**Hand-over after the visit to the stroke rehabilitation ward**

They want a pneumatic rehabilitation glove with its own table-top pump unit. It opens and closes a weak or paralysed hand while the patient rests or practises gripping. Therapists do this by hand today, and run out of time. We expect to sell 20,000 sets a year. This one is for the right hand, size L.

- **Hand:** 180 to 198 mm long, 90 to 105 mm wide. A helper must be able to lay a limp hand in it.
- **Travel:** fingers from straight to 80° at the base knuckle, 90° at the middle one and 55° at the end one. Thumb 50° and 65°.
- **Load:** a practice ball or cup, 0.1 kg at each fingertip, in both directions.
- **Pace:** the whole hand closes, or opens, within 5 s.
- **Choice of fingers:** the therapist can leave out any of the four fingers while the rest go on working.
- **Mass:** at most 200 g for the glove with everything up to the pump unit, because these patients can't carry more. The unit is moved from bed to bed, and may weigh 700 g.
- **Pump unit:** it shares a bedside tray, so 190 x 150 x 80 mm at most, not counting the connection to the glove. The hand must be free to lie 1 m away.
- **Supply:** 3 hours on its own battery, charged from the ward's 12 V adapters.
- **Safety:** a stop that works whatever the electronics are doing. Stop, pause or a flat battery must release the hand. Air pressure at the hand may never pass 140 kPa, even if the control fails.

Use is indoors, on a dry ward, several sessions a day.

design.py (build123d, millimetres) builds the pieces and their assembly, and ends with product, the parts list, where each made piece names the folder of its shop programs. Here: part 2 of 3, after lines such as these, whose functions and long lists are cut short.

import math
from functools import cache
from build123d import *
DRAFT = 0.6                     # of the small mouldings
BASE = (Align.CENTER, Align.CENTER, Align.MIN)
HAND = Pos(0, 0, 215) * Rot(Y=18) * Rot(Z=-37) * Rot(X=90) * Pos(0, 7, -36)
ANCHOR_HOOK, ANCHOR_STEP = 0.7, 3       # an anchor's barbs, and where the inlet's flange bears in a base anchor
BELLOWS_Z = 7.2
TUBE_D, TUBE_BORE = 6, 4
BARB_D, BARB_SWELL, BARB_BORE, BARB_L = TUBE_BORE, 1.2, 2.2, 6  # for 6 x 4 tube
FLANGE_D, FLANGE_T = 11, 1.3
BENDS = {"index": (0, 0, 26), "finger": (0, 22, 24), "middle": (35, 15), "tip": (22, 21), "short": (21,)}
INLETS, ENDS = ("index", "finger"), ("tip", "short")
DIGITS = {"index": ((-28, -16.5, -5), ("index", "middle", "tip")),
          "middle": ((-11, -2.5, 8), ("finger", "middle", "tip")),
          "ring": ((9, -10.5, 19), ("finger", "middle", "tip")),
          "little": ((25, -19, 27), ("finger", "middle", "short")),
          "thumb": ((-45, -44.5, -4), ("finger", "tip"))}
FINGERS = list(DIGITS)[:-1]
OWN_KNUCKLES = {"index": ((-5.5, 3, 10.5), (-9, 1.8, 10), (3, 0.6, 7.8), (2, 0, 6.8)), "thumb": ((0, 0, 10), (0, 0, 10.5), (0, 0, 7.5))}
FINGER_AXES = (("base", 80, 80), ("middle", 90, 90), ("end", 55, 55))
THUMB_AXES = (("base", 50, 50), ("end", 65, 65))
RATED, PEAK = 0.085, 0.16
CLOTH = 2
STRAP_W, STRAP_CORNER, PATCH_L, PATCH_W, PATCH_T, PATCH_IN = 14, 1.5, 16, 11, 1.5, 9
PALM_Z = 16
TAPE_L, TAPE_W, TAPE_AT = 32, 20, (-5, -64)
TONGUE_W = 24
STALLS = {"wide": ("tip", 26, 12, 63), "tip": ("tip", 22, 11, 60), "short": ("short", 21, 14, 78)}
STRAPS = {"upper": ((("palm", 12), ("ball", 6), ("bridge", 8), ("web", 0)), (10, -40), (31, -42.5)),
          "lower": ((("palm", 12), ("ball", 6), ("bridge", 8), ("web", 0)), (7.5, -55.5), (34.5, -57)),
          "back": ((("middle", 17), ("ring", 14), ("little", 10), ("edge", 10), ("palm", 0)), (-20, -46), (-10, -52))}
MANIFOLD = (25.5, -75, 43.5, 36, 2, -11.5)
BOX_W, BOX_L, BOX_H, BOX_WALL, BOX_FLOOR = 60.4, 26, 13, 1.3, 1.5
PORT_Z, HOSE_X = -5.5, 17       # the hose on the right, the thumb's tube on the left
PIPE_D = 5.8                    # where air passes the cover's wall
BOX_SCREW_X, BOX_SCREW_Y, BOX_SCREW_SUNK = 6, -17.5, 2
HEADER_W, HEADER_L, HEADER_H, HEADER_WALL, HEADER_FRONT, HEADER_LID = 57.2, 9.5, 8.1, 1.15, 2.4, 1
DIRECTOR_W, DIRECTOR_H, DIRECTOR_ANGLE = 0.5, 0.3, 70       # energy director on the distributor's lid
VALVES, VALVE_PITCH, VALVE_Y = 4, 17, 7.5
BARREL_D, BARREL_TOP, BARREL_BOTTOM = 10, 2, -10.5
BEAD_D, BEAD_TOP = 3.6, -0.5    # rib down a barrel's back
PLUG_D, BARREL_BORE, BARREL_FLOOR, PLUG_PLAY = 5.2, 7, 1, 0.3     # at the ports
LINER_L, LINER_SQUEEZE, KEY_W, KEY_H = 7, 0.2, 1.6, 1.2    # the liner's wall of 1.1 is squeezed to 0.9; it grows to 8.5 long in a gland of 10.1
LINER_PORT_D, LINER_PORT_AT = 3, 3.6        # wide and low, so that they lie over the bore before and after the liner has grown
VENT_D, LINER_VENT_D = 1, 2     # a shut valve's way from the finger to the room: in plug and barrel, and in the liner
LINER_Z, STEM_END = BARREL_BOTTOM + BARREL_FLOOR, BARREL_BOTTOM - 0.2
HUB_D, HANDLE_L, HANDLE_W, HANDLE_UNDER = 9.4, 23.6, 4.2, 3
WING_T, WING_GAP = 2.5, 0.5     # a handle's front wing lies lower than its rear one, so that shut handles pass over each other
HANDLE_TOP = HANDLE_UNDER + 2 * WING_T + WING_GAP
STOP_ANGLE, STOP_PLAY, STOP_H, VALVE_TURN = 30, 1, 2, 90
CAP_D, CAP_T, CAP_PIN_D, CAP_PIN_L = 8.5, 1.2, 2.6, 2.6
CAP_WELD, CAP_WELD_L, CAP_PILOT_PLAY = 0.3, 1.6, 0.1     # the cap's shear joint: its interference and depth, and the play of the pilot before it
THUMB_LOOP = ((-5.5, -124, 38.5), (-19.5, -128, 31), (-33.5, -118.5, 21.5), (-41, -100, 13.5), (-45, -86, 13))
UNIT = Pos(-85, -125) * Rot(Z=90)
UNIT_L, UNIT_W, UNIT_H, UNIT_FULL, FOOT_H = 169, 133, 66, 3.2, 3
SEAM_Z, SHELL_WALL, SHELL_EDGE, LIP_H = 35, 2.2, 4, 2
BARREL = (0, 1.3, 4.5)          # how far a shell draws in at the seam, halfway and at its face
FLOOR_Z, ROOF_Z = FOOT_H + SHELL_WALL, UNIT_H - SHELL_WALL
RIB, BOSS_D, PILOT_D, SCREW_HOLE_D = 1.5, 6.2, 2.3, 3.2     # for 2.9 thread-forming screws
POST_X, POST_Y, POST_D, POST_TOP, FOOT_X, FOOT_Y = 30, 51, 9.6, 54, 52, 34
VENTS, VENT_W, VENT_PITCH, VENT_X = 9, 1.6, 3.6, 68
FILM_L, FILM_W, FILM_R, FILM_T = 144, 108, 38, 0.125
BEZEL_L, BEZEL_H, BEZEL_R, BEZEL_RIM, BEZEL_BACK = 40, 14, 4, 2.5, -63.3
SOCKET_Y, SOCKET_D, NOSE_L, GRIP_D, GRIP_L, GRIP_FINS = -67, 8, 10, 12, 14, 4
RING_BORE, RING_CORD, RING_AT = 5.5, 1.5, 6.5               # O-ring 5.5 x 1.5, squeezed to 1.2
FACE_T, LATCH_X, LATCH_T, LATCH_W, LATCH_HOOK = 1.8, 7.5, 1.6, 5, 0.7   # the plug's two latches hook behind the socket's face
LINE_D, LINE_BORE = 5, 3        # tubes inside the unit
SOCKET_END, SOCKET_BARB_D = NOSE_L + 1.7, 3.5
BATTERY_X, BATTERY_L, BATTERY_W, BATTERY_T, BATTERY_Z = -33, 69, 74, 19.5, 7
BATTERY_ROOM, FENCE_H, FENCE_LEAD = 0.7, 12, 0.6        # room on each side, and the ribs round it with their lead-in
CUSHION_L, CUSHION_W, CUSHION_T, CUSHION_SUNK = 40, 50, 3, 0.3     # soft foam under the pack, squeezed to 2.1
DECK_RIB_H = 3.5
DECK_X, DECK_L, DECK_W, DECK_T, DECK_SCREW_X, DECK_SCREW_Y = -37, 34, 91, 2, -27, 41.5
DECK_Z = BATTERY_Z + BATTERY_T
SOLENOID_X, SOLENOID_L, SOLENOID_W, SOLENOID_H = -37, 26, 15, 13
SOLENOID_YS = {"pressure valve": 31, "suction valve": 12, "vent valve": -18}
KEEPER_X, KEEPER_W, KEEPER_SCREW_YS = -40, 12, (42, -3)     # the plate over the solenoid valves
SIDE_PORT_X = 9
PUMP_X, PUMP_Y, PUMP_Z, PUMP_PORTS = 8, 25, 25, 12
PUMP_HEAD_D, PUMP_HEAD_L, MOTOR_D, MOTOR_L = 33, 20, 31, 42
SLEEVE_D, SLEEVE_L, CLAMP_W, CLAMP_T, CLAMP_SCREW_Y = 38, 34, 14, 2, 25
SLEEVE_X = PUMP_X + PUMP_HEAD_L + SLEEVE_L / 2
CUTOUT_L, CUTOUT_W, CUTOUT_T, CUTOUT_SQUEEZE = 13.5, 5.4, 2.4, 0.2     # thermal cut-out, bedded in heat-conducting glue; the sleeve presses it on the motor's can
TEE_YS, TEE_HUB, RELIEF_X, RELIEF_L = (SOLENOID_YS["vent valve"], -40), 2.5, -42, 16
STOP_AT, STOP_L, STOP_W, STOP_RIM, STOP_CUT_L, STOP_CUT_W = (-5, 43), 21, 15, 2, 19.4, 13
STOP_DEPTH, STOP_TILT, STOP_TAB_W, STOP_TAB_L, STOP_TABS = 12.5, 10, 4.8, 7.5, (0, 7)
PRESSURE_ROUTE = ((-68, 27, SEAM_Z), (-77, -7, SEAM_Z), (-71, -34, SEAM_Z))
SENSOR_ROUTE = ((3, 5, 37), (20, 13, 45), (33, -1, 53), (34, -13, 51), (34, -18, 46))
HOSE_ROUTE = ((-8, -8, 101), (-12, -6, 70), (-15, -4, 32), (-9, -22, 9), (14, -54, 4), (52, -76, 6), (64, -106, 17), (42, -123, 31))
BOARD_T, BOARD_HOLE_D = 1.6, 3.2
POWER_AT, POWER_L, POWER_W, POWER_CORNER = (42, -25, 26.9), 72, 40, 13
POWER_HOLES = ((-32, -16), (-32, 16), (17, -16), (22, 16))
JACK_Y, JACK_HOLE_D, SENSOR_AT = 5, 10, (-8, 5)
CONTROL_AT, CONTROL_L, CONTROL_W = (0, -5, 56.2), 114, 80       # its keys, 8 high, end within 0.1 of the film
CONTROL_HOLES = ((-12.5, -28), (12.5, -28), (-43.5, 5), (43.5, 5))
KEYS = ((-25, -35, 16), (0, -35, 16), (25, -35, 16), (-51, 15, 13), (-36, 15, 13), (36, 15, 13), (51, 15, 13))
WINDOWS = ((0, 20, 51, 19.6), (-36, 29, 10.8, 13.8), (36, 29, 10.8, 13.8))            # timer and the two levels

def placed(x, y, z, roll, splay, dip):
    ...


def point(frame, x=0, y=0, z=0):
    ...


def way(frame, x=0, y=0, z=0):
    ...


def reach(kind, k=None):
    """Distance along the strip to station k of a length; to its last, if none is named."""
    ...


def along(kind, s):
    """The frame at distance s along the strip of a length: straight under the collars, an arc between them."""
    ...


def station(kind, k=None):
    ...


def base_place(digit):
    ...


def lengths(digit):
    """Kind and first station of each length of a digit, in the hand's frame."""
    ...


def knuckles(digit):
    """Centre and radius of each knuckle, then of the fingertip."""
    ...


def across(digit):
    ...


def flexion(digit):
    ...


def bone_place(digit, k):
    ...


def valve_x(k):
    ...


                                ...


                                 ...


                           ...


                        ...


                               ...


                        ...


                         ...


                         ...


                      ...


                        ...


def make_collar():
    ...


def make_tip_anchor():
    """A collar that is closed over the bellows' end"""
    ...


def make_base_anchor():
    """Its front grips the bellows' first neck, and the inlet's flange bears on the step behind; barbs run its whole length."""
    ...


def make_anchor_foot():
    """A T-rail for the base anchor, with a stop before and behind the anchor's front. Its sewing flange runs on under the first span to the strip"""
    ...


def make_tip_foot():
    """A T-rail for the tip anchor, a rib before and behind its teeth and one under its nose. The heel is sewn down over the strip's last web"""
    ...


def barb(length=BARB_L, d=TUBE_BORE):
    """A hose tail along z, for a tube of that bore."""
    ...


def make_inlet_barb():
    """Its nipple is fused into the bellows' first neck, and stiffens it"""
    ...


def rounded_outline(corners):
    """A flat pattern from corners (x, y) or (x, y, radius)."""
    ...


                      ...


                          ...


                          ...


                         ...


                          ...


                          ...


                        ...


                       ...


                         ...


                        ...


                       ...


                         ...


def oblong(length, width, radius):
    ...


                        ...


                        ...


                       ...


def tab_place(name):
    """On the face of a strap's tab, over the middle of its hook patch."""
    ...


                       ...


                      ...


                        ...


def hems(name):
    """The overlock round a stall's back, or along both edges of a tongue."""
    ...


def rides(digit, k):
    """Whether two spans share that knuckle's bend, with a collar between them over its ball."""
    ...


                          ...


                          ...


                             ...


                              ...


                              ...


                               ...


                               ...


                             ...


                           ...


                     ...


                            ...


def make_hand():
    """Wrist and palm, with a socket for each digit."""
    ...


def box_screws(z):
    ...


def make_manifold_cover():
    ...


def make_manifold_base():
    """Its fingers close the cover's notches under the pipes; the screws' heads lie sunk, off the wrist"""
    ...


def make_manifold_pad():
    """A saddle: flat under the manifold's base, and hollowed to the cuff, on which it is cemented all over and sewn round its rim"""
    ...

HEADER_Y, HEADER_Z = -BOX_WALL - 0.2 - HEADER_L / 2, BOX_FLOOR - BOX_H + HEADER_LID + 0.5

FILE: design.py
def header_room():
    with BuildPart() as p:
        with BuildSketch(Plane.XY.offset(HEADER_Z)):
            with Locations((0, HEADER_Y - (HEADER_FRONT - HEADER_WALL) / 2)):
                Rectangle(HEADER_W - 2 * HEADER_WALL, HEADER_L - HEADER_WALL - HEADER_FRONT)
        extrude(amount=HEADER_H - HEADER_WALL, taper=DRAFT)
    return p.part


def tail_place(side):
    """The root of the hose's barb or the thumb tube's, outside the cover so that either is changed without a tool."""
    return Pos(side * HOSE_X, -BOX_L - 0.3, PORT_Z) * Rot(X=90)


def tail_bore(side):
    return Solid.make_cone(BARB_BORE / 2 - 0.25, BARB_BORE / 2, HEADER_Y + BOX_L + 0.3 + BARB_L, Plane((side * HOSE_X, HEADER_Y, PORT_Z), z_dir=(0, -1, 0)))


def make_distributor():
    """One hose in; four valves and the thumb's tube out"""
    room, tail = header_room(), barb()
    with BuildPart() as p:
        with BuildSketch(Plane.XY.offset(PORT_Z)) as waist:
            with Locations((0, HEADER_Y)):
                RectangleRounded(HEADER_W, HEADER_L, 1)
        extrude(amount=HEADER_Z + HEADER_H - PORT_Z, taper=DRAFT)
        extrude(waist.sketch, HEADER_Z - PORT_Z, taper=DRAFT)
        with Locations(tail_place(-1), tail_place(1)):
            add(tail)
            Cylinder(PIPE_D / 2, HEADER_Y + BOX_L, align=(Align.CENTER, Align.CENTER, Align.MAX))
        add([tail_bore(-1), tail_bore(1)], mode=Mode.SUBTRACT)
        with Locations(*[Pos(valve_x(k), HEADER_Y, PORT_Z) * Rot(X=-90) for k in range(VALVES)]):
            Cylinder(BARB_D / 2 + 0.02, HEADER_L, align=BASE, mode=Mode.SUBTRACT)
        add(room, mode=Mode.SUBTRACT)
    return p.part


def make_distributor_lid():
    """Welded on ultrasonically; its pad locates it in the trough, and the ridge round that melts into the seam"""
    with BuildPart() as p:
        with BuildSketch(Plane.XY.offset(HEADER_Z)):
            with Locations((0, HEADER_Y)):
                RectangleRounded(HEADER_W, HEADER_L, 1)
        extrude(amount=-HEADER_LID - 0.5)
        with BuildSketch(Plane.XY.offset(HEADER_Z)):
            with Locations((0, HEADER_Y - (HEADER_FRONT - HEADER_WALL) / 2)):
                Rectangle(HEADER_W - 2 * HEADER_WALL - 0.1, HEADER_L - HEADER_WALL - HEADER_FRONT - 0.1)
        extrude(amount=0.5)
        with BuildSketch(Plane.XY.offset(HEADER_Z)):
            with Locations((0, HEADER_Y - (HEADER_FRONT - HEADER_WALL) / 2)):
                Rectangle(HEADER_W - HEADER_WALL + DIRECTOR_W, HEADER_L - HEADER_FRONT + DIRECTOR_W)
                Rectangle(HEADER_W - HEADER_WALL - DIRECTOR_W, HEADER_L - HEADER_FRONT - DIRECTOR_W, mode=Mode.SUBTRACT)
        extrude(amount=DIRECTOR_H, taper=DIRECTOR_ANGLE / 2)
    return p.part


def sector(d, start, end, z0, z1):
    with BuildPart() as p:
        with BuildSketch(Plane(Rot(Z=start) * Plane.XZ.location)):
            Polygon((0, z0), (d / 2, z0), (d / 2, z1), (0, z1), align=None)
        revolve(axis=Axis.Z, revolution_arc=end - start)
    return p.part


def seat_cone(d, z0, z1):
    """d across at the ports, and widening upward by the draft."""
    r0, r1 = (d / 2 + (z - PORT_Z) * math.tan(math.radians(DRAFT)) for z in (z0, z1))
    return Solid.make_cone(r0, r1, z1 - z0, Plane.XY.offset(z0))


def make_valve_body():
    """A three-way stopcock's barrel; two notches in its rim stop the handle open and shut, and two keys on its floor hold the liner.
    The hole in its side opens a shut finger to the room."""
    tail, past = barb(BARB_L + 0.5), (STOP_ANGLE + STOP_PLAY) / 2
    notches = [sector(BARREL_D + 1, lug - past, lug + VALVE_TURN + past, BARREL_TOP - STOP_H - 0.1, BARREL_TOP) for lug in (-90, 90)]
    with BuildPart() as p:
        with Locations((0, 0, PORT_Z)):
            Cone(BARREL_D / 2, BARREL_D / 2 - 0.13, BARREL_TOP - PORT_Z, align=BASE)
            with Locations(Rot(X=180)):
                Cone(BARREL_D / 2, BARREL_D / 2 - 0.13, PORT_Z - BARREL_BOTTOM, align=BASE)
            with Locations((0, BEAD_D / 2 + 0.2 - VALVE_Y)):
                Cone(BEAD_D / 2, BEAD_D / 2 - 0.1, BEAD_TOP - PORT_Z, align=BASE)
                Cone(BEAD_D / 2, BEAD_D / 2 - 0.1, PORT_Z - BARREL_BOTTOM, align=BASE, rotation=(180, 0, 0))
            with Locations(Rot(X=90)):      # the shoulder and the spigot are both cemented to the distributor
                Cylinder(PIPE_D / 2, VALVE_Y + BOX_WALL + 0.2, align=BASE)
                Cylinder(BARB_D / 2, VALVE_Y + BOX_WALL + HEADER_FRONT, align=BASE)
            with Locations(Pos(Y=BARREL_D / 2 - 0.5) * Rot(X=-90)):
                add(tail)
            Cylinder(BARB_BORE / 2, 30, rotation=(90, 0, 0), mode=Mode.SUBTRACT)
            Cylinder(VENT_D / 2, BARREL_D, align=BASE, rotation=(0, -90, 0), mode=Mode.SUBTRACT)
        add([seat_cone(BARREL_BORE, LINER_Z, BARREL_TOP), *notches], mode=Mode.SUBTRACT)
        with Locations((0, 0, LINER_Z)):
            Box(BARREL_BORE + 1, KEY_W, KEY_H, align=BASE)
        add(seat_cone(PLUG_D + PLUG_PLAY, BARREL_BOTTOM, PORT_Z), mode=Mode.SUBTRACT)
    return p.part


def make_valve_liner():
    """Greased inside; it seals the plug, and its friction keeps the handle set. With a vent port on both sides it fits either way round"""
    with BuildPart() as p:
        add(seat_cone(BARREL_BORE + 0.04, LINER_Z, LINER_Z + LINER_L))
        add(seat_cone(PLUG_D - 2 * LINER_SQUEEZE, LINER_Z, LINER_Z + LINER_L), mode=Mode.SUBTRACT)
        with Locations((0, 0, LINER_Z)):
            Box(BARREL_D, KEY_W + 0.1, KEY_H + 0.1, align=BASE, mode=Mode.SUBTRACT)
        with Locations((0, 0, LINER_Z + LINER_PORT_AT)):
            Cylinder(LINER_PORT_D / 2, BARREL_D, rotation=(90, 0, 0), mode=Mode.SUBTRACT)
            Cylinder(LINER_VENT_D / 2, BARREL_D, rotation=(0, 90, 0), mode=Mode.SUBTRACT)
    return p.part


def plug_hollow():
    """The stem is cored up to the hub, and the cap shuts it"""
    r, top = CAP_PIN_D / 2, HANDLE_TOP - 2
    with BuildPart() as p:
        with BuildSketch(Plane.XZ):
            Polygon((0, STEM_END), (r, STEM_END), (r, STEM_END + CAP_PIN_L + 0.2), (r - 0.14, top), (0, top), align=None)
        revolve(axis=Axis.Z)
    return p.part


def wing():
    with BuildPart() as p:
        with BuildSketch():
            RectangleRounded(HANDLE_W, HANDLE_L / 2, 1.2, align=(Align.CENTER, Align.MIN))
        extrude(amount=WING_T, taper=1)
        fillet(p.edges().group_by(Axis.Z)[-1], 0.5)
    return p.part


def make_valve_plug():
    """Open with the handle along the tube. It turns in the barrel's mouth and floor. Shut, its side bore faces the finger's tube, and its main bore the hole to the room."""
    hollow, blade, under = plug_hollow(), wing(), HANDLE_UNDER
    lugs = [sector(BARREL_D - 0.4, lug - STOP_ANGLE / 2, lug + STOP_ANGLE / 2, BARREL_TOP - STOP_H + 0.1, under) for lug in (-90, 90)]
    with BuildPart() as p:
        with BuildSketch(Plane.XY.offset(under)):
            Circle(HUB_D / 2)
        extrude(amount=HANDLE_TOP - under, taper=1)
        fillet(p.edges().group_by(Axis.Z)[-1], 0.6)
        with Locations(Pos(Z=under), Pos(Z=HANDLE_TOP - WING_T) * Rot(Z=180)):
            add(blade)
        with Locations((0, 0, BARREL_TOP + 0.1)):
            Cone(HUB_D / 2 - 0.04, HUB_D / 2, under - BARREL_TOP - 0.1, align=BASE)
        add([seat_cone(BARREL_BORE - PLUG_PLAY, BARREL_TOP - 1.4, under), seat_cone(PLUG_D, STEM_END, under), *lugs])
        chamfer(p.edges().group_by(Axis.Z)[0], 0.3)
        add(hollow, mode=Mode.SUBTRACT)
        with Locations((0, 0, HANDLE_TOP)):
            Cylinder(HUB_D / 2 - 1.6, 0.5, mode=Mode.SUBTRACT)
        with Locations((0, 0, PORT_Z)):
            Cylinder(BARB_BORE / 2, BARREL_D, rotation=(90, 0, 0), mode=Mode.SUBTRACT)
            Cylinder(VENT_D / 2, BARREL_D, align=BASE, rotation=(0, 90, 0), mode=Mode.SUBTRACT)
    return p.part


def make_valve_cap():
    """Welded ultrasonically into the stem, where its step melts; it seals the plug's hollow and keeps the plug in its barrel"""
    with BuildPart() as p:
        with Locations((0, 0, STEM_END)):
            Cylinder((CAP_PIN_D - CAP_PILOT_PLAY) / 2, CAP_PIN_L, align=BASE)
            chamfer(p.edges().group_by(Axis.Z)[-1], 0.3)
            Cylinder((CAP_PIN_D + CAP_WELD) / 2, CAP_WELD_L, align=BASE)
            Cylinder(CAP_D / 2, CAP_T, align=BASE, rotation=(180, 0, 0))
    return p.part


# ======== Tubes

def s_bend(a, out, b, into):
    """Where two tangent arcs from a to b meet, if the tighter one is as wide as it can be."""
    def tried(first):
        second = (gap.dot(gap) / 2 - first * gap.dot(out)) / (gap.dot(into) + first * (1 - out.dot(into)))
        between = (gap - out * first - into * second).normalized()
        return min(leg / math.tan(math.radians(v.get_angle(between) / 2)) for leg, v in ((first, out), (second, into))), a + (out + between) * first
    gap = b - a
    return max((tried(gap.length * k / 100) for k in range(10, 41)), key=lambda bend: bend[0])[1]


def tube(start, through, end, straight, d=TUBE_D, bore=TUBE_BORE):
    """From one barb to another; each frame is at a barb's root with z along it."""
    a, b, out, into = point(start, z=straight[0]), point(end, z=straight[1]), way(start, z=1), way(end, z=-1)
    with BuildPart() as p:
        with BuildLine() as route:
            if out.get_angle(end.position - start.position) < 0.01:
                Line(start.position, end.position)
            else:
                Line(start.position, a)
                if through:
                    Spline(a, *through, b, tangents=(out, into), tangent_scalars=(1, 1))
                elif out.dot(into) < 0:
                    TangentArc(a, b, tangent=out)
                else:
                    TangentArc(a, s_bend(a, out, b, into), tangent=out)
                    TangentArc(b, s_bend(a, out, b, into), tangent=-into)
                Line(b, end.position)
        with BuildSketch(start):
            Circle(d / 2)
            Circle(bore / 2, mode=Mode.SUBTRACT)
        sweep(path=route.wire())
    return p.part


def valve_place(k): return placed(*MANIFOLD) * Pos(valve_x(k), VALVE_Y)
def inlet_place(digit): return base_place(digit) * Pos(0, ANCHOR_STEP, BELLOWS_Z) * Rot(X=90)
def rear_port(side): return placed(*MANIFOLD) * tail_place(side)


def finger_tube(k):
    """Its bends have a radius of three diameters or more."""
    return tube(valve_place(k) * Pos(0, BARREL_D / 2 + 0.2, PORT_Z) * Rot(X=-90), (), inlet_place(list(DIGITS)[k]) * Pos(Z=FLANGE_T), (BARB_L - 0.2, BARB_L))


def make_index_tube(): return finger_tube(0)
def make_middle_tube(): return finger_tube(1)
def make_ring_tube(): return finger_tube(2)
def make_little_tube(): return finger_tube(3)
def make_thumb_tube(): return tube(rear_port(-1), THUMB_LOOP, inlet_place("thumb") * Pos(Z=FLANGE_T), (BARB_L + 0.2, BARB_L))


# ======== Pump unit: mouldings

def unit_outline(less, z):
    a, b, power = UNIT_L / 2 - less, UNIT_W / 2 - less, UNIT_FULL
    turns = [math.radians(10 * k) for k in range(36)]
    radii = [(abs(math.cos(t)) ** power + abs(math.sin(t)) ** power) ** (-1 / power) for t in turns]
    return Wire(Edge.make_spline([Vector(a * r * math.cos(t), b * r * math.sin(t), z) for t, r in zip(turns, radii)], periodic=True, parameters=list(range(37))))


@cache
def barrel(face_z, wall=0):
    """A shell's outside from the seam to its face, or the room in it."""
    high = face_z - SEAM_Z - math.copysign(wall, face_z - SEAM_Z)
    body = Solid.make_loft([unit_outline(less + wall, SEAM_Z + high * k / 2) for k, less in enumerate(BARREL)])
    return body.fillet(SHELL_EDGE - wall, body.edges().group_by(Axis.Z)[-1 if high > 0 else 0])


def band(less, z0, z1):
    return Solid.extrude(Face(unit_outline(less, z0)), (0, 0, z1 - z0))


def cone(d, z0, z1):
    """From z0, where it is d across, narrowing by the draft toward z1."""
    return Solid.make_cone(d / 2, d / 2 - abs(z1 - z0) * math.tan(math.radians(DRAFT)), abs(z1 - z0), Plane((0, 0, z0), z_dir=(0, 0, z1 - z0)))


def boss(root, top):
    """For a thread-forming screw; cored down to the wall that it stands on."""
    spread = 2 * abs(top - root) * math.tan(math.radians(DRAFT))
    return cone(BOSS_D + spread, root - math.copysign(0.5, top - root), top) - cone(PILOT_D + spread / 2, top, root)


def rib(length, width, root, top):
    return extrude(Plane.XY.offset(root - math.copysign(0.5, top - root)) * Rectangle(length, width), abs(top - root) + 0.5, dir=(0, 0, top - root), taper=DRAFT)


def fence(length):
    """A rib beside the battery, which lies toward -y; its top edge leads the pack in."""
    wall = Pos(Y=RIB / 2) * rib(length, RIB, FLOOR_Z, BATTERY_Z + FENCE_H)
    return chamfer(wall.edges().group_by(Axis.Z)[-1].sort_by(Axis.Y)[0], FENCE_LEAD)


def corners(x, y):
    return [(i * x, j * y) for j in (-1, 1) for i in (-1, 1)]


def on_board(at, spots):
    return [(at[0] + x, at[1] + y) for x, y, *_ in spots]


def openings():
    """For the air socket's bezel and the charging plug, half in each shell."""
    half = [(BEZEL_L / 2 + 0.3, 0), (BEZEL_L / 2 + 0.1, BEZEL_H / 2 + 0.1, BEZEL_R), (-BEZEL_L / 2 - 0.1, BEZEL_H / 2 + 0.1, BEZEL_R)]
    bezel = rounded_outline([*half, *[(-x, -z, *r) for x, z, *r in half]])
    return [extrude(Plane.XZ.offset(-BEZEL_BACK) * Pos(0, SEAM_Z) * bezel, 6),
            Pos(UNIT_L / 2 - 2, POWER_AT[1] + JACK_Y, SEAM_Z) * Cylinder(JACK_HOLE_D / 2, 8, rotation=(0, 90, 0))]


def bezel_keepers(face_z, top):
    """Ribs behind the bezel's rim."""
    return [(Pos(side * (BEZEL_L / 2 - 3), BEZEL_BACK + 4.1) * rib(RIB + 0.5, 4.6, face_z, top)) & barrel(face_z, SHELL_WALL / 2) for side in (-1, 1)]


def vent_slots():
    return [Pos(VENT_X + 10, (k - (VENTS - 1) / 2) * VENT_PITCH) * rib(20, VENT_W + 0.3, FOOT_H, FOOT_H + 14) for k in range(VENTS)]


def post_bores():
    return [Pos(*spot) * cone(POST_D - 2.4, FOOT_H, POST_TOP - 2) for spot in corners(POST_X, POST_Y)]


def make_bottom_shell():
    outside, room, lip = barrel(FOOT_H), barrel(FOOT_H, SHELL_WALL), band(SHELL_WALL / 2 + 0.05, SEAM_Z, SEAM_Z + LIP_H) - band(SHELL_WALL, SEAM_Z, SEAM_Z + LIP_H)
    posts = [Pos(*spot) * cone(POST_D + 1, FLOOR_Z - 1, POST_TOP) for spot in corners(POST_X, POST_Y)]
    bosses = [*[Pos(DECK_SCREW_X, side * DECK_SCREW_Y) * boss(FLOOR_Z, DECK_Z) for side in (-1, 1)],
              *[Pos(SLEEVE_X, PUMP_Y + side * CLAMP_SCREW_Y) * boss(FLOOR_Z, PUMP_Z) for side in (-1, 1)],
              *[Pos(*spot) * boss(FLOOR_Z, POWER_AT[2]) for spot in on_board(POWER_AT, POWER_HOLES)]]
    bed = [*[Pos(X=BATTERY_X) * Rot(Z=turn) * Pos(Y=BATTERY_L / 2 + BATTERY_ROOM) * fence(40) for turn in (-90, 90)],
           *[Pos(X=BATTERY_X - 14) * Rot(Z=turn) * Pos(Y=BATTERY_W / 2 + BATTERY_ROOM) * fence(30) for turn in (0, 180)]]
    saddles = [Pos(SLEEVE_X + side * x, PUMP_Y) * (rib(RIB, SLEEVE_D + 2, FLOOR_Z, PUMP_Z - 8) - Pos(Z=PUMP_Z) * Cylinder(d / 2, 4, rotation=(0, 90, 0)))
               for side in (-1, 1) for x, d in ((CLAMP_W / 2, SLEEVE_D), ((SLEEVE_L + RIB) / 2 + 0.1, PUMP_HEAD_D + 1.5))]
    keepers, cuts = bezel_keepers(FOOT_H, SEAM_Z - 3), [*openings(), *vent_slots(), *post_bores()]
    with BuildPart() as p:
        add(outside)
        add(room, mode=Mode.SUBTRACT)
        add([lip, *posts, *bosses, *bed, *saddles, *keepers])
        add(cuts, mode=Mode.SUBTRACT)
        with Locations(*[(x, y, POST_TOP) for x, y in corners(POST_X, POST_Y)]):
            Cylinder(SCREW_HOLE_D / 2, 5, mode=Mode.SUBTRACT)
        with BuildSketch(Plane.XY.offset(FLOOR_Z)):
            with Locations((BATTERY_X, 0)):
                RectangleRounded(CUSHION_L + 2, CUSHION_W + 2, 4)
        extrude(amount=-CUSHION_SUNK, mode=Mode.SUBTRACT)
    return p.part


def make_top_shell():
    outside, room, rebate = barrel(UNIT_H), barrel(UNIT_H, SHELL_WALL), band(SHELL_WALL / 2 - 0.05, SEAM_Z, SEAM_Z + LIP_H + 0.1)
    bosses = [*[Pos(*spot) * boss(ROOF_Z, POST_TOP) for spot in corners(POST_X, POST_Y)],
              *[Pos(*spot) * boss(ROOF_Z, CONTROL_AT[2] + BOARD_T) for spot in on_board(CONTROL_AT, CONTROL_HOLES)]]
    keepers, cuts = bezel_keepers(UNIT_H, SEAM_Z + 3), openings()
    with BuildPart() as p:
        add(outside)
        add([room, rebate], mode=Mode.SUBTRACT)
        add([*bosses, *keepers])
        add(cuts, mode=Mode.SUBTRACT)
        with Locations(*[(x, y, ROOF_Z) for x, y in on_board(CONTROL_AT, CONTROL_HOLES)]):      # room over the board screws' tips
            Cone(PILOT_D / 2 - 0.05, PILOT_D / 2 - 0.15, 1, align=BASE, mode=Mode.SUBTRACT)
        with BuildSketch(Plane.XY.offset(UNIT_H)):
            RectangleRounded(FILM_L + 0.4, FILM_W + 0.4, FILM_R + 0.2)
        extrude(amount=-FILM_T, mode=Mode.SUBTRACT)
        with BuildSketch(Plane.XY.offset(ROOF_Z)):
            for spot, (*_, d) in zip(on_board(CONTROL_AT, KEYS), KEYS):
                with Locations(spot):
                    Circle(d / 2)
            with Locations(STOP_AT):
                Rectangle(STOP_CUT_L, STOP_CUT_W)
            for spot, (*_, width, height) in zip(on_board(CONTROL_AT, WINDOWS), WINDOWS):
                with Locations(spot):
                    RectangleRounded(width, height, 0.5)
        extrude(amount=SHELL_WALL, mode=Mode.SUBTRACT)
    return p.part


FILM_OUTLINE = oblong(FILM_L, FILM_W, FILM_R)
FILM_HOLE = [(STOP_AT[0] + x, STOP_AT[1] + y, r) for x, y, r in oblong(STOP_L + 0.6, STOP_W + 0.6, 1)]


def make_key_film():
    """Smoked, so that the digits shine through; the keys are pressed through it."""
    outline = rounded_outline(FILM_OUTLINE) - rounded_outline(FILM_HOLE)
    with BuildPart() as p:
        extrude(outline, FILM_T)
    return p.part


BEZEL_T = BEZEL_BACK - SOCKET_Y


def make_air_socket():
    """Along z from its face into the unit; the rim is shut in between the shells' wall and their ribs."""
    tail = barb(d=SOCKET_BARB_D)
    with BuildPart() as p:
        with BuildSketch(Plane.XY.offset(BEZEL_T)):
            RectangleRounded(BEZEL_L + 2 * BEZEL_RIM, BEZEL_H + 2 * BEZEL_RIM, BEZEL_R + BEZEL_RIM)
        extrude(amount=FACE_T)
        with BuildSketch(Plane.XY.offset(BEZEL_T)):
            RectangleRounded(BEZEL_L, BEZEL_H, BEZEL_R)
        extrude(amount=-BEZEL_T, taper=1)
        with BuildSketch(Plane.XY.offset(BEZEL_T + FACE_T)):
            RectangleRounded(BEZEL_L - 4, BEZEL_H - 4, BEZEL_R - 2)
        extrude(amount=-BEZEL_T, taper=1, mode=Mode.SUBTRACT)
        with BuildSketch(Plane.XZ):
            wall = SOCKET_D / 2 + 2
            Polygon((0, 0), (wall, 0), (wall - 0.2, SOCKET_END), (0, SOCKET_END), align=None)
        revolve(axis=Axis.Z)
        with Locations((0, 0, SOCKET_END)):
            add(tail)
        with BuildSketch(Plane.XZ):
            Polygon((0, 0), (SOCKET_D / 2 + 0.7, 0), (SOCKET_D / 2 + 0.05, 1.2), (SOCKET_D / 2 - 0.04, NOSE_L + 0.2), (0.87, NOSE_L + 0.2), (0.78, SOCKET_END + BARB_L), (0, SOCKET_END + BARB_L), align=None)
        revolve(axis=Axis.Z, mode=Mode.SUBTRACT)
        with BuildSketch():
            slot = LATCH_T + LATCH_HOOK + 0.6
            with GridLocations(2 * (LATCH_X + LATCH_T + 0.1) - slot, 0, 2, 1):
                Rectangle(slot, LATCH_W + 0.4)
        extrude(amount=FACE_T, mode=Mode.SUBTRACT)
    return p.part


def make_hose_plug():
    """Nose along z into the socket, with the O-ring's groove; a ribbed grip between two latches that a pinch frees, and the hose's barb."""
    tail, nose, groove, pitch = barb(), SOCKET_D / 2 - 0.12, RING_BORE / 2 + 0.05, (GRIP_L - 2) / (GRIP_FINS - 1)
    fins = [spot for k in range(GRIP_FINS) for r, z in ((3.5, 0), (GRIP_D / 2, 0.15), (GRIP_D / 2, 1.85), (3.5, 2)) for spot in [(r, z + k * pitch - GRIP_L)]]
    with BuildPart() as p:
        with BuildSketch(Plane.XZ):
            Polygon((0, -GRIP_L), *fins, (nose, 0), (nose, RING_AT - 1.05), (groove, RING_AT - 1), (groove, RING_AT + 1), (nose, RING_AT + 1.05), (nose, NOSE_L - 0.8), (nose - 0.6, NOSE_L), (0, NOSE_L), align=None)
        revolve(axis=Axis.Z)
        with BuildSketch(Plane.XZ):
            back, hook, catch = LATCH_X + LATCH_T, LATCH_X + LATCH_T + LATCH_HOOK, FACE_T + 0.2
            Polygon((3, -GRIP_L), (hook, -GRIP_L), (hook, 2 - GRIP_L), (back, 0), (back, catch), (hook, catch), (hook, catch + 0.5), (back - 0.5, catch + 3), (LATCH_X, catch + 3),
                    (LATCH_X, 2 - GRIP_L), (3, 2 - GRIP_L), align=None)
            mirror(about=Plane.YZ)
        extrude(amount=LATCH_W / 2, both=True, taper=1)
        with Locations(Pos(Z=-GRIP_L) * Rot(X=180)):
            add(tail)
        Cylinder(BARB_BORE / 2, 2 * (GRIP_L + BARB_L), mode=Mode.SUBTRACT)
    return p.part


def make_battery_plate():
    """Holds the battery down on its pad, stiffened by two ribs, and carries the solenoid valves in three trays."""
    post, edge = boss(DECK_T, DECK_T + SOLENOID_H), rib(RIB, DECK_W - 6, DECK_T, DECK_T + DECK_RIB_H)
    with BuildPart() as p:
        with BuildSketch():
            with Locations((DECK_X, 0)):
                RectangleRounded(DECK_L, DECK_W, 3)
            with Locations((DECK_SCREW_X, -DECK_SCREW_Y), (DECK_SCREW_X, DECK_SCREW_Y)):
                Circle(SCREW_HOLE_D / 2, mode=Mode.SUBTRACT)
        extrude(amount=DECK_T)
        with BuildSketch(Plane.XY.offset(DECK_T)):
            with Locations(*[(SOLENOID_X, y) for y in SOLENOID_YS.values()]):
                RectangleRounded(SOLENOID_L + 2.6, SOLENOID_W + 2.6, 1.2)
                Rectangle(SOLENOID_L + 0.2, SOLENOID_W + 0.2, mode=Mode.SUBTRACT)
        extrude(amount=2.5)
        with Locations(*[(KEEPER_X, y) for y in KEEPER_SCREW_YS]):
            add(post)
        with Locations(*[(DECK_X + side * (DECK_L - RIB - 0.2) / 2, 0) for side in (-1, 1)]):
            add(edge)
    return p.part


def make_solenoid_plate():
    front, back = min(SOLENOID_YS.values()) - SOLENOID_W / 2, DECK_W / 2
    with BuildPart() as p:
        with BuildSketch():
            with Locations((0, (front + back) / 2)):
                RectangleRounded(KEEPER_W, back - front, 3)
            with Locations(*[(0, y) for y in KEEPER_SCREW_YS]):
                Circle(SCREW_HOLE_D / 2, mode=Mode.SUBTRACT)
        extrude(amount=DECK_T)
    return p.part


def make_pump_sleeve():
    """Rubber, to keep the pump's hum out of the shells; a groove in its bore holds the thermal cut-out."""
    with BuildPart() as p:
        Cone(SLEEVE_D / 2 + 0.3, SLEEVE_D / 2 - 0.1, SLEEVE_L, align=BASE)
        Cone(MOTOR_D / 2, MOTOR_D / 2 - 0.4, SLEEVE_L, align=BASE, mode=Mode.SUBTRACT)
        with BuildSketch():
            Rectangle(MOTOR_D / 2 + CUTOUT_T + 0.3 - CUTOUT_SQUEEZE, CUTOUT_W + 0.6 - CUTOUT_SQUEEZE, align=(Align.MAX, Align.CENTER))
        extrude(amount=SLEEVE_L, taper=DRAFT, mode=Mode.SUBTRACT)
    return p.part


def make_pump_clamp():
    inner, ears = SLEEVE_D / 2 - 0.3, 2 * CLAMP_SCREW_Y + BOSS_D + 1
    with BuildPart() as p:
        Cylinder(inner + CLAMP_T, CLAMP_W, rotation=(0, 90, 0))
        Box(CLAMP_W, ears, CLAMP_T, align=BASE)
        Cylinder(inner, CLAMP_W, rotation=(0, 90, 0), mode=Mode.SUBTRACT)
        with BuildSketch():
            RectangleRounded(CLAMP_W, ears, 3)
        extrude(amount=inner + CLAMP_T + 1, taper=1, mode=Mode.INTERSECT)
        with GridLocations(0, 2 * CLAMP_SCREW_Y, 1, 2):
            Cylinder(SCREW_HOLE_D / 2, 4 * CLAMP_T, mode=Mode.SUBTRACT)
    return p.part


def board(outline, holes):
    with BuildPart() as p:
        with BuildSketch():
            Polygon(*outline, align=None)
            with Locations(*holes):
                Circle(BOARD_HOLE_D / 2, mode=Mode.SUBTRACT)
        extrude(amount=BOARD_T)
    return p.part


POWER_OUTLINE = [(-POWER_L / 2, -POWER_W / 2), (POWER_L / 2 - POWER_CORNER, -POWER_W / 2), (POWER_L / 2, POWER_CORNER - POWER_W / 2), (POWER_L / 2, POWER_W / 2), (-POWER_L / 2, POWER_W / 2)]
CONTROL_OUTLINE = [(x * CONTROL_L / 2, y * CONTROL_W / 2) for x, y in ((-1, -1), (1, -1), (1, 1), (-1, 1))]


def make_power_board(): return board(POWER_OUTLINE, POWER_HOLES)
def make_control_board(): return board(CONTROL_OUTLINE, CONTROL_HOLES)


# ======== Pump unit: bought parts. A port is a frame at its barb's root, with z along it

EAST, WEST, SOUTH = Rot(Y=90), Rot(Y=-90), Rot(X=90)
PUMP_OUT, PUMP_IN = (Pos(0, side * PUMP_PORTS / 2, SEAM_Z - PUMP_Z) * WEST for side in (1, -1))
COMMON, NORMALLY_SHUT, NORMALLY_OPEN = Pos(X=SOLENOID_L / 2) * EAST, Pos(X=-SOLENOID_L / 2) * WEST, Pos(SIDE_PORT_X, -SOLENOID_W / 2) * SOUTH
TEE_PORTS = (WEST * Pos(Z=TEE_HUB), EAST * Pos(Z=TEE_HUB), SOUTH * Pos(Z=TEE_HUB))
RELIEF_PORTS = (WEST * Pos(Z=RELIEF_L / 2), EAST * Pos(Z=RELIEF_L / 2))
SENSOR_PORT = Pos(Z=3.5)

PUMP = Pos(PUMP_X, PUMP_Y, PUMP_Z)
CUTOUT = PUMP * Pos(PUMP_HEAD_L + SLEEVE_L - CUTOUT_L / 2, 0, MOTOR_D / 2)
PRESSURE_VALVE, SUCTION_VALVE, VENT_VALVE = (Pos(SOLENOID_X, y, SEAM_Z) * Rot(X=turn) for y, turn in zip(SOLENOID_YS.values(), (180, 0, 0)))
TEES = [Pos(0, y, SEAM_Z) * Rot(Z=-90) for y in TEE_YS]
RELIEF = Pos(RELIEF_X, TEE_YS[1], SEAM_Z)
SENSOR = Pos(*POWER_AT) * Pos(*SENSOR_AT, BOARD_T)
SOCKET = Pos(0, SOCKET_Y, SEAM_Z) * Rot(X=-90)
STOP = Pos(*STOP_AT, UNIT_H - FILM_T)


def ported(body, ports, depth):
    tail = barb(d=LINE_BORE)
    with BuildPart() as p:
        add(body)
        with Locations(*ports):
            add(tail)
            with Locations((0, 0, -depth)):
                Cylinder(1, depth + BARB_L, align=BASE, mode=Mode.SUBTRACT)
    return p.part


def make_pump():
    with BuildPart() as p:
        with Locations(EAST):
            Cylinder(PUMP_HEAD_D / 2, PUMP_HEAD_L, align=BASE)
            Cylinder(MOTOR_D / 2, PUMP_HEAD_L + MOTOR_L, align=BASE)
            Cylinder(5, PUMP_HEAD_L + MOTOR_L + 2, align=BASE)
        with Locations(*[(PUMP_HEAD_L + MOTOR_L, y, 8) for y in (-8, 8)]):
            Box(6, 2.8, 0.5)
    return ported(p.part, (PUMP_OUT, PUMP_IN), 4)


def make_thermal_cutout():
    with BuildPart() as p:
        Box(CUTOUT_L, CUTOUT_W, CUTOUT_T, align=BASE)
        fillet(p.edges().filter_by(Axis.X), 0.6)
    return p.part


def make_stop_switch():
    end = STOP_CUT_L / 2 - 0.25
    with BuildPart() as p:
        with BuildSketch():
            RectangleRounded(STOP_L, STOP_W, 1)
        extrude(amount=STOP_RIM)
        chamfer(p.edges().group_by(Axis.Z)[-1], 0.5)
        with Locations((0, 0, -STOP_DEPTH)):
            Box(2 * end, STOP_CUT_W - 0.3, STOP_DEPTH, align=BASE)
        with BuildSketch(Plane.XZ):     # wedges that snap behind the panel
            Polygon((end - 0.05, 0.4 - SHELL_WALL), (end + 0.75, -0.7 - SHELL_WALL), (end - 0.05, -8), align=None)
            mirror(about=Plane.YZ)
        extrude(amount=3, both=True)
        with Locations((0, 0, -4.6)):
            Box(2 * end - 2, STOP_CUT_W - 1.7, STOP_DEPTH, align=BASE, mode=Mode.SUBTRACT)
        with Locations((0, 0, STOP_RIM / 2)):
            Cylinder(0.65, STOP_CUT_W - 0.8, rotation=(90, 0, 0), mode=Mode.SUBTRACT)
        with Locations(*[(x, 0, -STOP_DEPTH - STOP_TAB_L) for x in STOP_TABS]):
            Box(0.8, STOP_TAB_W, STOP_TAB_L, align=BASE)
    return p.part


def make_stop_rocker():
    """About its pivot."""
    r, hollow = STOP_CUT_L / 2 - 1.4, STOP_RIM / 2 + 0.3
    tip = hollow + r * math.tan(math.radians(STOP_TILT))
    with BuildPart() as p:
        with BuildSketch(Plane.XZ):
            Circle(r)
            Polygon((0, hollow), (-r, tip), (-r, -2), (r, -2), (r, tip), align=None, mode=Mode.INTERSECT)
        extrude(amount=STOP_CUT_W / 2 - 1, both=True)
        Cylinder(0.6, STOP_CUT_W - 0.9, rotation=(90, 0, 0))
    return p.part

def make_solenoid_valve():
    with BuildPart() as p:
        Box(SOLENOID_L, SOLENOID_W, SOLENOID_H)
        with Locations((-4, 0)):
            Box(14, SOLENOID_W, SOLENOID_H - 2, mode=Mode.SUBTRACT)
            Cylinder(SOLENOID_H / 2 - 1.2, 14, rotation=(0, 90, 0))
    return ported(p.part, (COMMON, NORMALLY_SHUT, NORMALLY_OPEN), SOLENOID_W / 2)


def make_tee():
    with BuildPart() as p:
        Box(2 * TEE_HUB, 2 * TEE_HUB, 2 * TEE_HUB)
    return ported(p.part, TEE_PORTS, TEE_HUB + 0.5)


def make_relief_valve():
    with BuildPart() as p:
        Cylinder(5, RELIEF_L, rotation=(0, 90, 0))
        Cylinder(4, 14, align=BASE)
    return ported(p.part, RELIEF_PORTS, RELIEF_L / 2)


def make_inlet_filter():
    with BuildPart() as p:
        Cylinder(3.8, 12, align=BASE)
        Cylinder(LINE_BORE / 2, BARB_L + 1, align=BASE, mode=Mode.SUBTRACT)
    return p.part


def make_pressure_sensor():
    with BuildPart() as p:
        Box(7, 7, SENSOR_PORT.position.Z, align=BASE)
    return ported(p.part, [SENSOR_PORT], 1)


def make_battery():
    with BuildPart() as p:
        Box(BATTERY_L, BATTERY_W, BATTERY_T, align=BASE)
        fillet(p.edges().filter_by(Axis.X), BATTERY_T / 2 - 1)
    return p.part


def make_o_ring():
    with BuildPart() as p:
        Torus((RING_BORE + RING_CORD) / 2, RING_CORD / 2)
    return p.part


def make_rubber_foot():
    with BuildPart() as p:
        Cone(5, 6, FOOT_H, align=(Align.CENTER, Align.CENTER, Align.MAX))
    return p.part


def tapping_screw(d, length, head_d, head_h):
    with BuildPart() as p:
        with BuildSketch(Plane.XZ):
            Polygon((0, -length), (0.1 * d, -length), (d / 2, 0.8 * d - length), (d / 2, 0), (head_d / 2, 0), (head_d / 2, 0.58 * head_h), (head_d / 3, head_h), (0, head_h), align=None)
        revolve(axis=Axis.Z)
    return p.part


def make_manifold_screw(): return tapping_screw(2.2, 6.5, 4.2, 1.83)
def make_board_screw(): return tapping_screw(2.9, 8, 5.5, 2.41)
def make_case_screw(): return tapping_screw(2.9, 9.5, 5.5, 2.41)


def line(start, end, *through):
    return tube(start, through, end, (BARB_L + 0.2, BARB_L + 0.2), LINE_D, LINE_BORE)


def make_outlet_line(): return line(PUMP * PUMP_OUT, PRESSURE_VALVE * COMMON)
def make_inlet_line(): return line(PUMP * PUMP_IN, SUCTION_VALVE * COMMON)
def make_pressure_line(): return line(PRESSURE_VALVE * NORMALLY_SHUT, RELIEF * RELIEF_PORTS[0], *PRESSURE_ROUTE)
def make_suction_line(): return line(SUCTION_VALVE * NORMALLY_SHUT, VENT_VALVE * NORMALLY_SHUT)
def make_vent_line(): return line(VENT_VALVE * COMMON, TEES[0] * TEE_PORTS[2])
def make_sensor_line(): return line(TEES[0] * TEE_PORTS[0], SENSOR * SENSOR_PORT, *SENSOR_ROUTE)
def make_tee_line(): return line(TEES[0] * TEE_PORTS[1], TEES[1] * TEE_PORTS[0])
def make_relief_line(): return line(RELIEF * RELIEF_PORTS[1], TEES[1] * TEE_PORTS[2])
def make_socket_line(): return line(TEES[1] * TEE_PORTS[1], SOCKET * Pos(Z=SOCKET_END))


def make_hose():
    """Drawn at a third of its 1.2 m"""
    return tube(HAND * rear_port(1), HOSE_ROUTE, UNIT * SOCKET * Pos(Z=-GRIP_L) * Rot(X=180), (BARB_L + 0.2, 12))


# ======== Assembly

BONES = {"index": ("Index first bone", "Index second bone", "End bone"),
         "middle": ("Finger first bone", "Finger second bone", "End bone"),
         "ring": ("Finger first bone", "Finger second bone", "End bone"),
         "little": ("Finger first bone", "Little second bone", "Little end bone"),
         "thumb": ("Thumb first bone", "Thumb end bone")}
BELLOWS = {"index": "Index first bellows", "finger": "Finger first bellows", "middle": "Second bellows", "tip": "End bellows", "short": "Little end bellows"}
STALL_OF = {"index": "wide", "middle": "tip", "ring": "tip", "little": "short", "thumb": "wide"}
GUSSETED = FINGERS[1:]
LINES = ("Outlet line", "Inlet line", "Pressure line", "Suction line", "Vent line", "Sensor line", "Tee line", "Relief line", "Socket line")
UPWARD = Rot(X=180)


def of_kind(kind):
    """Places of all lengths of one kind, from the index finger on."""
    return [HAND * frame for digit in DIGITS for k, frame in lengths(digit) if k == kind]


def stall_places(stall):
    return [HAND * lengths(digit)[-1][1] for digit in DIGITS if STALL_OF[digit] == stall]


def collar_places(digit):
    return [HAND * frame * station(kind, k + 1) for kind, frame in lengths(digit) for k in range(len(BENDS[kind]))]


def bone_places(name):
    return [HAND * bone_place(digit, k) for digit in DIGITS for k, bone in enumerate(BONES[digit]) if bone == name]


def knuckle_name(digit):
    return "Large knuckle" if digit in OWN_KNUCKLES else "Small knuckle"


def knuckle_places(name):
    return [HAND * bone_place(digit, k) for digit in DIGITS for k in range(len(BONES[digit])) if rides(digit, k) and knuckle_name(digit) == name]


def copies(piece, places):
    return [place * piece for place in places]


if __name__ == "__main__":
    BOX = HAND * placed(*MANIFOLD)
    bases, tips = [HAND * base_place(digit) for digit in DIGITS], [collar_places(digit)[-1] for digit in DIGITS]
    valves = [HAND * valve_place(k) for k in range(VALVES)]
    case_screws = [*[Pos(x, y, POST_TOP - 2) * UPWARD for x, y in corners(POST_X, POST_Y)],
                   *[Pos(DECK_SCREW_X, side * DECK_SCREW_Y, DECK_Z + DECK_T) for side in (-1, 1)],
                   *[Pos(SLEEVE_X, PUMP_Y + side * CLAMP_SCREW_Y, PUMP_Z + CLAMP_T) for side in (-1, 1)],
                   *[Pos(KEEPER_X, y, SEAM_Z + SOLENOID_H / 2 + DECK_T) for y in KEEPER_SCREW_YS]]
    board_screws = [*[Pos(x, y, POWER_AT[2] + BOARD_T) for x, y in on_board(POWER_AT, POWER_HOLES)],
                    *[Pos(x, y, CONTROL_AT[2]) * UPWARD for x, y in on_board(CONTROL_AT, CONTROL_HOLES)]]
    assembly = Compound(children=[
        HAND * make_hand(),  # Hand-1
        *copies(make_index_first_bone(), bone_places("Index first bone")),  # Index first bone
        *copies(make_index_second_bone(), bone_places("Index second bone")),  # Index second bone
        *copies(make_finger_first_bone(), bone_places("Finger first bone")),  # Finger first bone
        *copies(make_finger_second_bone(), bone_places("Finger second bone")),  # Finger second bone
        *copies(make_little_second_bone(), bone_places("Little second bone")),  # Little second bone
        *copies(make_thumb_first_bone(), bone_places("Thumb first bone")),  # Thumb first bone
        *copies(make_end_bone(), bone_places("End bone")),  # End bone
        *copies(make_little_end_bone(), bone_places("Little end bone")),  # Little end bone
        *copies(make_thumb_end_bone(), bone_places("Thumb end bone")),  # Thumb end bone
        *copies(make_large_knuckle(), knuckle_places("Large knuckle")),  # Large knuckle
        *copies(make_small_knuckle(), knuckle_places("Small knuckle")),  # Small knuckle
        HAND * make_back_wrap(),  # Back wrap-1
        HAND * Pos(*TAPE_AT, CLOTH - PALM_Z) * make_hook_tape(),  # Hook tape-1
        HAND * make_knuckle_panel(),  # Knuckle panel-1
        *copies(make_index_tongue(), of_kind("index")),  # Index tongue
        *copies(make_finger_tongue(), of_kind("finger")),  # Finger tongue
        *copies(make_finger_gusset(), [HAND * base_place(digit) * Pos(X=side * (TONGUE_W - CLOTH) / 2) for digit in GUSSETED for side in (-1, 1)]),  # Finger gusset
        *copies(make_middle_tongue(), of_kind("middle")),  # Middle tongue
        *copies(make_wide_tongue(), stall_places("wide")),  # Wide tongue
        *copies(make_wide_pocket(), stall_places("wide")),  # Wide pocket
        *copies(make_tip_tongue(), stall_places("tip")),  # Tip tongue
        *copies(make_tip_pocket(), stall_places("tip")),  # Tip pocket
        *copies(make_short_tongue(), stall_places("short")),  # Short tongue
        *copies(make_short_pocket(), stall_places("short")),  # Short pocket
        HAND * make_upper_strap(),  # Upper strap-1
        HAND * make_lower_strap(),  # Lower strap-1
        HAND * make_back_strap(),  # Back strap-1
        *copies(make_hook_patch(), [HAND * tab_place(name) * Pos(Z=-CLOTH - PATCH_T) for name in STRAPS]),  # Hook patch
        *copies(make_index_strip(), of_kind("index")),  # Index strip
        *copies(make_finger_strip(), of_kind("finger")),  # Finger strip
        *copies(make_middle_strip(), of_kind("middle")),  # Middle strip
        *copies(make_tip_strip(), of_kind("tip")),  # Tip strip
        *copies(make_short_strip(), of_kind("short")),  # Short strip
        *copies(make_index_first_bellows(), of_kind("index")),  # Index first bellows
        *copies(make_finger_first_bellows(), of_kind("finger")),  # Finger first bellows
        *copies(make_second_bellows(), of_kind("middle")),  # Second bellows
        *copies(make_end_bellows(), of_kind("tip")),  # End bellows
        *copies(make_little_end_bellows(), of_kind("short")),  # Little end bellows
        *copies(make_collar(), [f for digit in DIGITS for f in collar_places(digit)[:-1]]),  # Collar
        *copies(make_tip_anchor(), tips),  # Tip anchor
        *copies(make_tip_foot(), tips),  # Tip foot
        *copies(make_base_anchor(), bases),  # Base anchor
        *copies(make_anchor_foot(), bases),  # Anchor foot
        *copies(make_inlet_barb(), [HAND * inlet_place(digit) for digit in DIGITS]),  # Inlet barb
        BOX * make_manifold_pad(),  # Manifold pad-1
        BOX * make_manifold_cover(),  # Manifold cover-1
        BOX * make_manifold_base(),  # Manifold base-1
        *copies(make_manifold_screw(), [BOX * Pos(*spot) * UPWARD for spot in box_screws(BOX_SCREW_SUNK - BOX_H)]),  # Manifold screw
        BOX * make_distributor(),  # Distributor-1
        BOX * make_distributor_lid(),  # Distributor lid-1
        *copies(make_valve_body(), valves),  # Valve body
        *copies(make_valve_liner(), valves),  # Valve liner
        *copies(make_valve_plug(), valves),  # Valve plug
        *copies(make_valve_cap(), valves),  # Valve cap
        HAND * make_index_tube(),  # Index tube-1
        HAND * make_middle_tube(),  # Middle tube-1
        HAND * make_ring_tube(),  # Ring tube-1
        HAND * make_little_tube(),  # Little tube-1
        HAND * make_thumb_tube(),  # Thumb tube-1
        make_hose(),  # Hose-1
        UNIT * SOCKET * make_hose_plug(),  # Hose plug-1
        UNIT * SOCKET * Pos(Z=RING_AT) * make_o_ring(),  # O-ring-1
        UNIT * SOCKET * make_air_socket(),  # Air socket-1
        UNIT * make_bottom_shell(),  # Bottom shell-1
        UNIT * make_top_shell(),  # Top shell-1
        UNIT * Pos(Z=UNIT_H - FILM_T) * make_key_film(),  # Key film-1
        UNIT * STOP * make_stop_switch(),  # Stop switch-1
        UNIT * STOP * Pos(Z=STOP_RIM / 2) * Rot(Y=STOP_TILT) * make_stop_rocker(),  # Stop rocker-1
        *copies(make_rubber_foot(), [UNIT * Pos(x, y, FOOT_H) for x, y in corners(FOOT_X, FOOT_Y)]),  # Rubber foot
        UNIT * Pos(BATTERY_X, 0, FLOOR_Z - CUSHION_SUNK) * make_battery_pad(),  # Battery pad-1
        UNIT * Pos(BATTERY_X, 0, BATTERY_Z) * make_battery(),  # Battery-1
        UNIT * Pos(Z=DECK_Z) * make_battery_plate(),  # Battery plate-1
        *copies(make_solenoid_valve(), [UNIT * PRESSURE_VALVE, UNIT * SUCTION_VALVE, UNIT * VENT_VALVE]),  # Solenoid valve
        UNIT * Pos(KEEPER_X, 0, SEAM_Z + SOLENOID_H / 2) * make_solenoid_plate(),  # Solenoid plate-1
        UNIT * SUCTION_VALVE * NORMALLY_OPEN * make_inlet_filter(),  # Inlet filter-1
        UNIT * PUMP * make_pump(),  # Pump-1
        UNIT * PUMP * Pos(X=PUMP_HEAD_L) * EAST * make_pump_sleeve(),  # Pump sleeve-1
        UNIT * CUTOUT * make_thermal_cutout(),  # Thermal cutout-1
        UNIT * Pos(SLEEVE_X, PUMP_Y, PUMP_Z) * make_pump_clamp(),  # Pump clamp-1
        *copies(make_tee(), [UNIT * place for place in TEES]),  # Tee
        UNIT * RELIEF * make_relief_valve(),  # Relief valve-1
        UNIT * make_outlet_line(),  # Outlet line-1
        UNIT * make_inlet_line(),  # Inlet line-1
        UNIT * make_pressure_line(),  # Pressure line-1
        UNIT * make_suction_line(),  # Suction line-1
        UNIT * make_vent_line(),  # Vent line-1
        UNIT * make_sensor_line(),  # Sensor line-1
        UNIT * make_tee_line(),  # Tee line-1
        UNIT * make_relief_line(),  # Relief line-1
        UNIT * make_socket_line(),  # Socket line-1
        UNIT * Pos(*POWER_AT) * make_power_board(),  # Power board-1
        UNIT * SENSOR * make_pressure_sensor(),  # Pressure sensor-1
        UNIT * Pos(*CONTROL_AT) * make_control_board(),  # Control board-1
        *copies(make_case_screw(), [UNIT * place for place in case_screws]),  # Case screw
        *copies(make_board_screw(), [UNIT * place for place in board_screws]),  # Board screw
    ])

    counts = {}

    def new(name):
        counts[name] = counts.get(name, 0) + 1
        return f"{name}-{counts[name]}"

    def numbered(name, first, last):
        return [f"{name}-{k}" for k in range(first, last + 1)]

    def made(material, finish, *names, **more):
        return {name: {"folder": name.lower().replace(" ", "_"), "material": material, "finish": finish, **more} for name in names}

    def bought(name, material, finish, grams):
        return {"bought": name, "material": material, "finish": finish, "grams": grams}

    def step(put, frame, x=0, y=0, z=0, travel=30):
        return {"put": put if isinstance(put, list) else [put], "from": way(frame, x, y, z).normalized(), "travel": travel}

    def threaded(name):
        return {"put": [f"{name}-1"], "in_place": "threaded"}

    ROCKER = "snap-in rocker switch 21 x 15, plain red rocker, one pole, 10 A"
    PROPS = ["Hand", "Large knuckle", "Small knuckle", *dict.fromkeys(bone for bones in BONES.values() for bone in bones)]
    pieces = {
        **{name: {"bought": "jointed dummy hand, size L", "prop": True, "material": "silicone", "finish": "#d09c7c rubber"} for name in PROPS},
        **made("fabric", "#141416 fabric", "Back wrap", "Hook patch", "Hook tape"),
        **made("fabric", "#1230d8 fabric", "Knuckle panel", "Upper strap", "Lower strap", "Back strap", "Index tongue", "Finger tongue", "Middle tongue", "Finger gusset",
               *[f"{stall.capitalize()} {half}" for stall in STALLS for half in ("tongue", "pocket")]),
        **made("foam", "#141416 rubber", "Manifold pad", "Battery pad"),
        **made("TPU", "#0a6cf0 plastic", *[f"{kind.capitalize()} strip" for kind in BENDS]),
        # The bellows are of a polyethylene elastomer of 80 Shore A (30 MPa), which has no plasticiser, not of the common grade
        **made("LDPE", "#1c1c1e rubber", *BELLOWS.values(), flexible=True),
        **made("HDPE", "black plastic", "Inlet barb"),
        **made("PA6", "black plastic", "Collar", "Tip anchor", "Base anchor", "Anchor foot", "Tip foot"),
        **made("silicone", "white rubber", "Valve liner"),
        **made("ABS", "black plastic", "Manifold cover", "Manifold base", "Distributor", "Distributor lid", "Valve body", "Battery plate", "Solenoid plate", "Pump clamp"),
        **made("acetal (POM)", "white plastic", "Valve plug", "Valve cap", "Hose plug"),
        **made("ABS V0", "white plastic", "Top shell", "Bottom shell"),
        **made("ABS", "grey plastic", "Air socket"),
        **made("PET", "dark grey plastic", "Key film"),
        **made("rubber NBR", "black rubber", "Pump sleeve"),
        **made("FR4", "green", "Power board", "Control board"),
        **{name: {"bought": "silicone tube 6 x 4, 70 Shore A", "material": "silicone", "finish": "#202022 rubber", "tube": TUBE_D} for name in ["Hose", *[f"{digit.capitalize()} tube" for digit in DIGITS]]},
        **{name: {"bought": "silicone tube 5 x 3", "material": "silicone", "finish": "#dfe6e8 rubber", "tube": LINE_D} for name in LINES},
        "Pump": bought("diaphragm air pump 7.4 V 1.1 A, 8 l/min, +150 / -70 kPa", "steel", "zinc steel", 135),
        "Thermal cutout": bought("bimetal thermal cut-out for motors, opens at 75 C, 24 V 4 A", "steel", "zinc steel", 0.6),
        "Stop switch": bought(ROCKER, "PA6", "black plastic", 3),
        "Stop rocker": bought(ROCKER, "PA6", "red plastic", 1),
        "Solenoid valve": bought("three-way solenoid air valve 7.4 V 1.5 W, 150 kPa", "steel", "zinc steel", 20),
        "Relief valve": bought("in-line air relief valve 120 kPa, for 3 mm tube", "acetal (POM)", "white plastic", 3),
        "Inlet filter": bought("push-on sintered air filter, 3 mm", "HDPE", "white plastic", 1),
        "Tee": bought("barbed tee for 3 mm tube", "PP", "white plastic", 0.2),
        "Pressure sensor": bought("pressure sensor XGZP6859D, -100 to 200 kPa, 5 V", "PPS-GF40", "black plastic", 0.4),
        "Battery": bought("lithium-ion pack 7.4 V 6000 mAh, 4 x 18650, with protection circuit and thermistor", "PVC", "#2a62c8 plastic", 195),
        "O-ring": {"bought": "ORING 5.5x1.5", "material": "rubber NBR"},
        "Rubber foot": {"bought": "FOOT 12x3"},
        "Manifold screw": {"bought": "TAPPING 2.2x6.5"},
        "Board screw": {"bought": "TAPPING 2.9x8"},
        "Case screw": {"bought": "TAPPING 2.9x9.5"},
    }

    # ---- Digits. Pressure lengthens a bellows; its anchors push the strip, the cloth and so the bones round their knuckles
    bodies = {"hand": ["Hand-1"]}
    joints, drives, followers, bends, slings, tools, joins, stops, seams, sewing, laying, closing, actuators, opened = [], [], [], [], [], [], [], [], [], [], [], [], [], {}
    for n, digit in enumerate(DIGITS, 1):
        base, places = bases[n - 1], collar_places(digit)
        base_foot, tip_foot, anchor, inlet = f"Anchor foot-{n}", f"Tip foot-{n}", f"Base anchor-{n}", f"Inlet barb-{n}"
        clips = [new("Collar") for _ in places[:-1]] + [new("Tip anchor")]
        joins += [[base_foot, "Back wrap-1", "sew"], [anchor, base_foot, "snap"], [f"{digit.capitalize()} tube-1", inlet, "press"]]
        parent, feed, seam, waiting, opened[digit] = "hand", inlet, "Back wrap-1" if digit == "thumb" else "Knuckle panel-1", iter(clips), {}
        fusing, strips, laps = [{"put": [inlet]}], [], [base_foot]
        for k, ((kind, frame), (knuckle, full, speed)) in enumerate(zip(lengths(digit), THUMB_AXES if digit == "thumb" else FINGER_AXES)):
            name, body, bend, back = f"{digit} {knuckle} knuckle", f"{digit} bone {k + 1}", flexion(digit)[k], STALL_OF[digit] if kind in ENDS else kind
            folds, band, tongue = new(BELLOWS[kind]), new(f"{kind.capitalize()} strip"), new(f"{back.capitalize()} tongue")
            sides = [new(f"{back.capitalize()} pocket")] if kind in ENDS else [new("Finger gusset") for _ in range(2) if k == 0 and digit in GUSSETED]
            collars = [next(waiting) for _ in BENDS[kind]]
            hinge = {"type": "hinge", "at": point(HAND, *knuckles(digit)[k][0]), "axis": way(HAND, *-across(digit))}
            if rides(digit, k):
                rider, collar = f"{digit} {knuckle} collar", collars.pop(-2)
                bodies[rider] = [new(knuckle_name(digit)), collar]
                joints.append({"name": rider, **hinge, "on": body, "moves": rider, "range": [0, bend / 2]})
                followers.append({"joint": rider, "between": [collar, clips[clips.index(collar) - 1]], "toward": -1})
                bends.append([folds, collar])
            bodies[body] = [new(BONES[digit][k]), folds, band, tongue, *sides, *collars[kind in INLETS:]]
            joints.append({"name": name, **hinge, "on": parent, "moves": body, "range": [-bend, full - bend], "flexes": folds})
            drives.append({"joint": name, "by": [feed, folds], "rated": RATED, "peak": PEAK, "speed": speed})
            slings += [[piece, parent, body] for piece in (band, tongue, *sides)]       # they bend with the digit, and are not fast to its bones
            joins += [[feed, folds, "weld"], *[[clip, piece, "snap"] for clip in collars for piece in (folds, tip_foot if clip == clips[-1] else band)]]
            joins += [[tongue, piece, "sew"] for piece in (band, seam, *sides)] + [[band, piece, "sew"] for piece in laps]
            seams += [(body, [point(frame, *spot) for spot in edge]) for edge in hems(back)]
            middle = HAND * frame * along(kind, reach(kind) * (0.5 if k else 0.7))
            sewing.append(step(tongue, middle, z=1))
            strips.insert(0, step(band, middle, z=1))
            closing += [step(piece, middle, z=-1, travel=15) for piece in sides]
            fusing.append(step(folds, HAND * frame, y=1, travel=10))
            if kind in INLETS:
                joins.append([anchor, folds, "snap"])
            parent, feed, seam, laps, opened[digit][name] = body, folds, tongue, [band, tongue], -bend
        bodies[body].append(tip_foot)
        joins += [[tip_foot, tongue, "sew"], [tip_foot, band, "sew"]]
        laying += [step(base_foot, base, z=1), *strips, step(tip_foot, places[-1], z=1, travel=10)]
        actuators[:0] = [{"group": f"{digit} bellows", "steps": fusing}, {"put": [f"@{digit} bellows"], "path": [way(base, z=2), way(places[len(places) // 2 - 1], z=30)]},
                         *[step(clip, place, z=1, travel=16.5) for clip, place in zip(clips, places)], step(anchor, base, z=1)]
        tools.append({"on": clips[-1], "at": point(HAND, *knuckles(digit)[-1][0]), "payload_kg": 0.1})
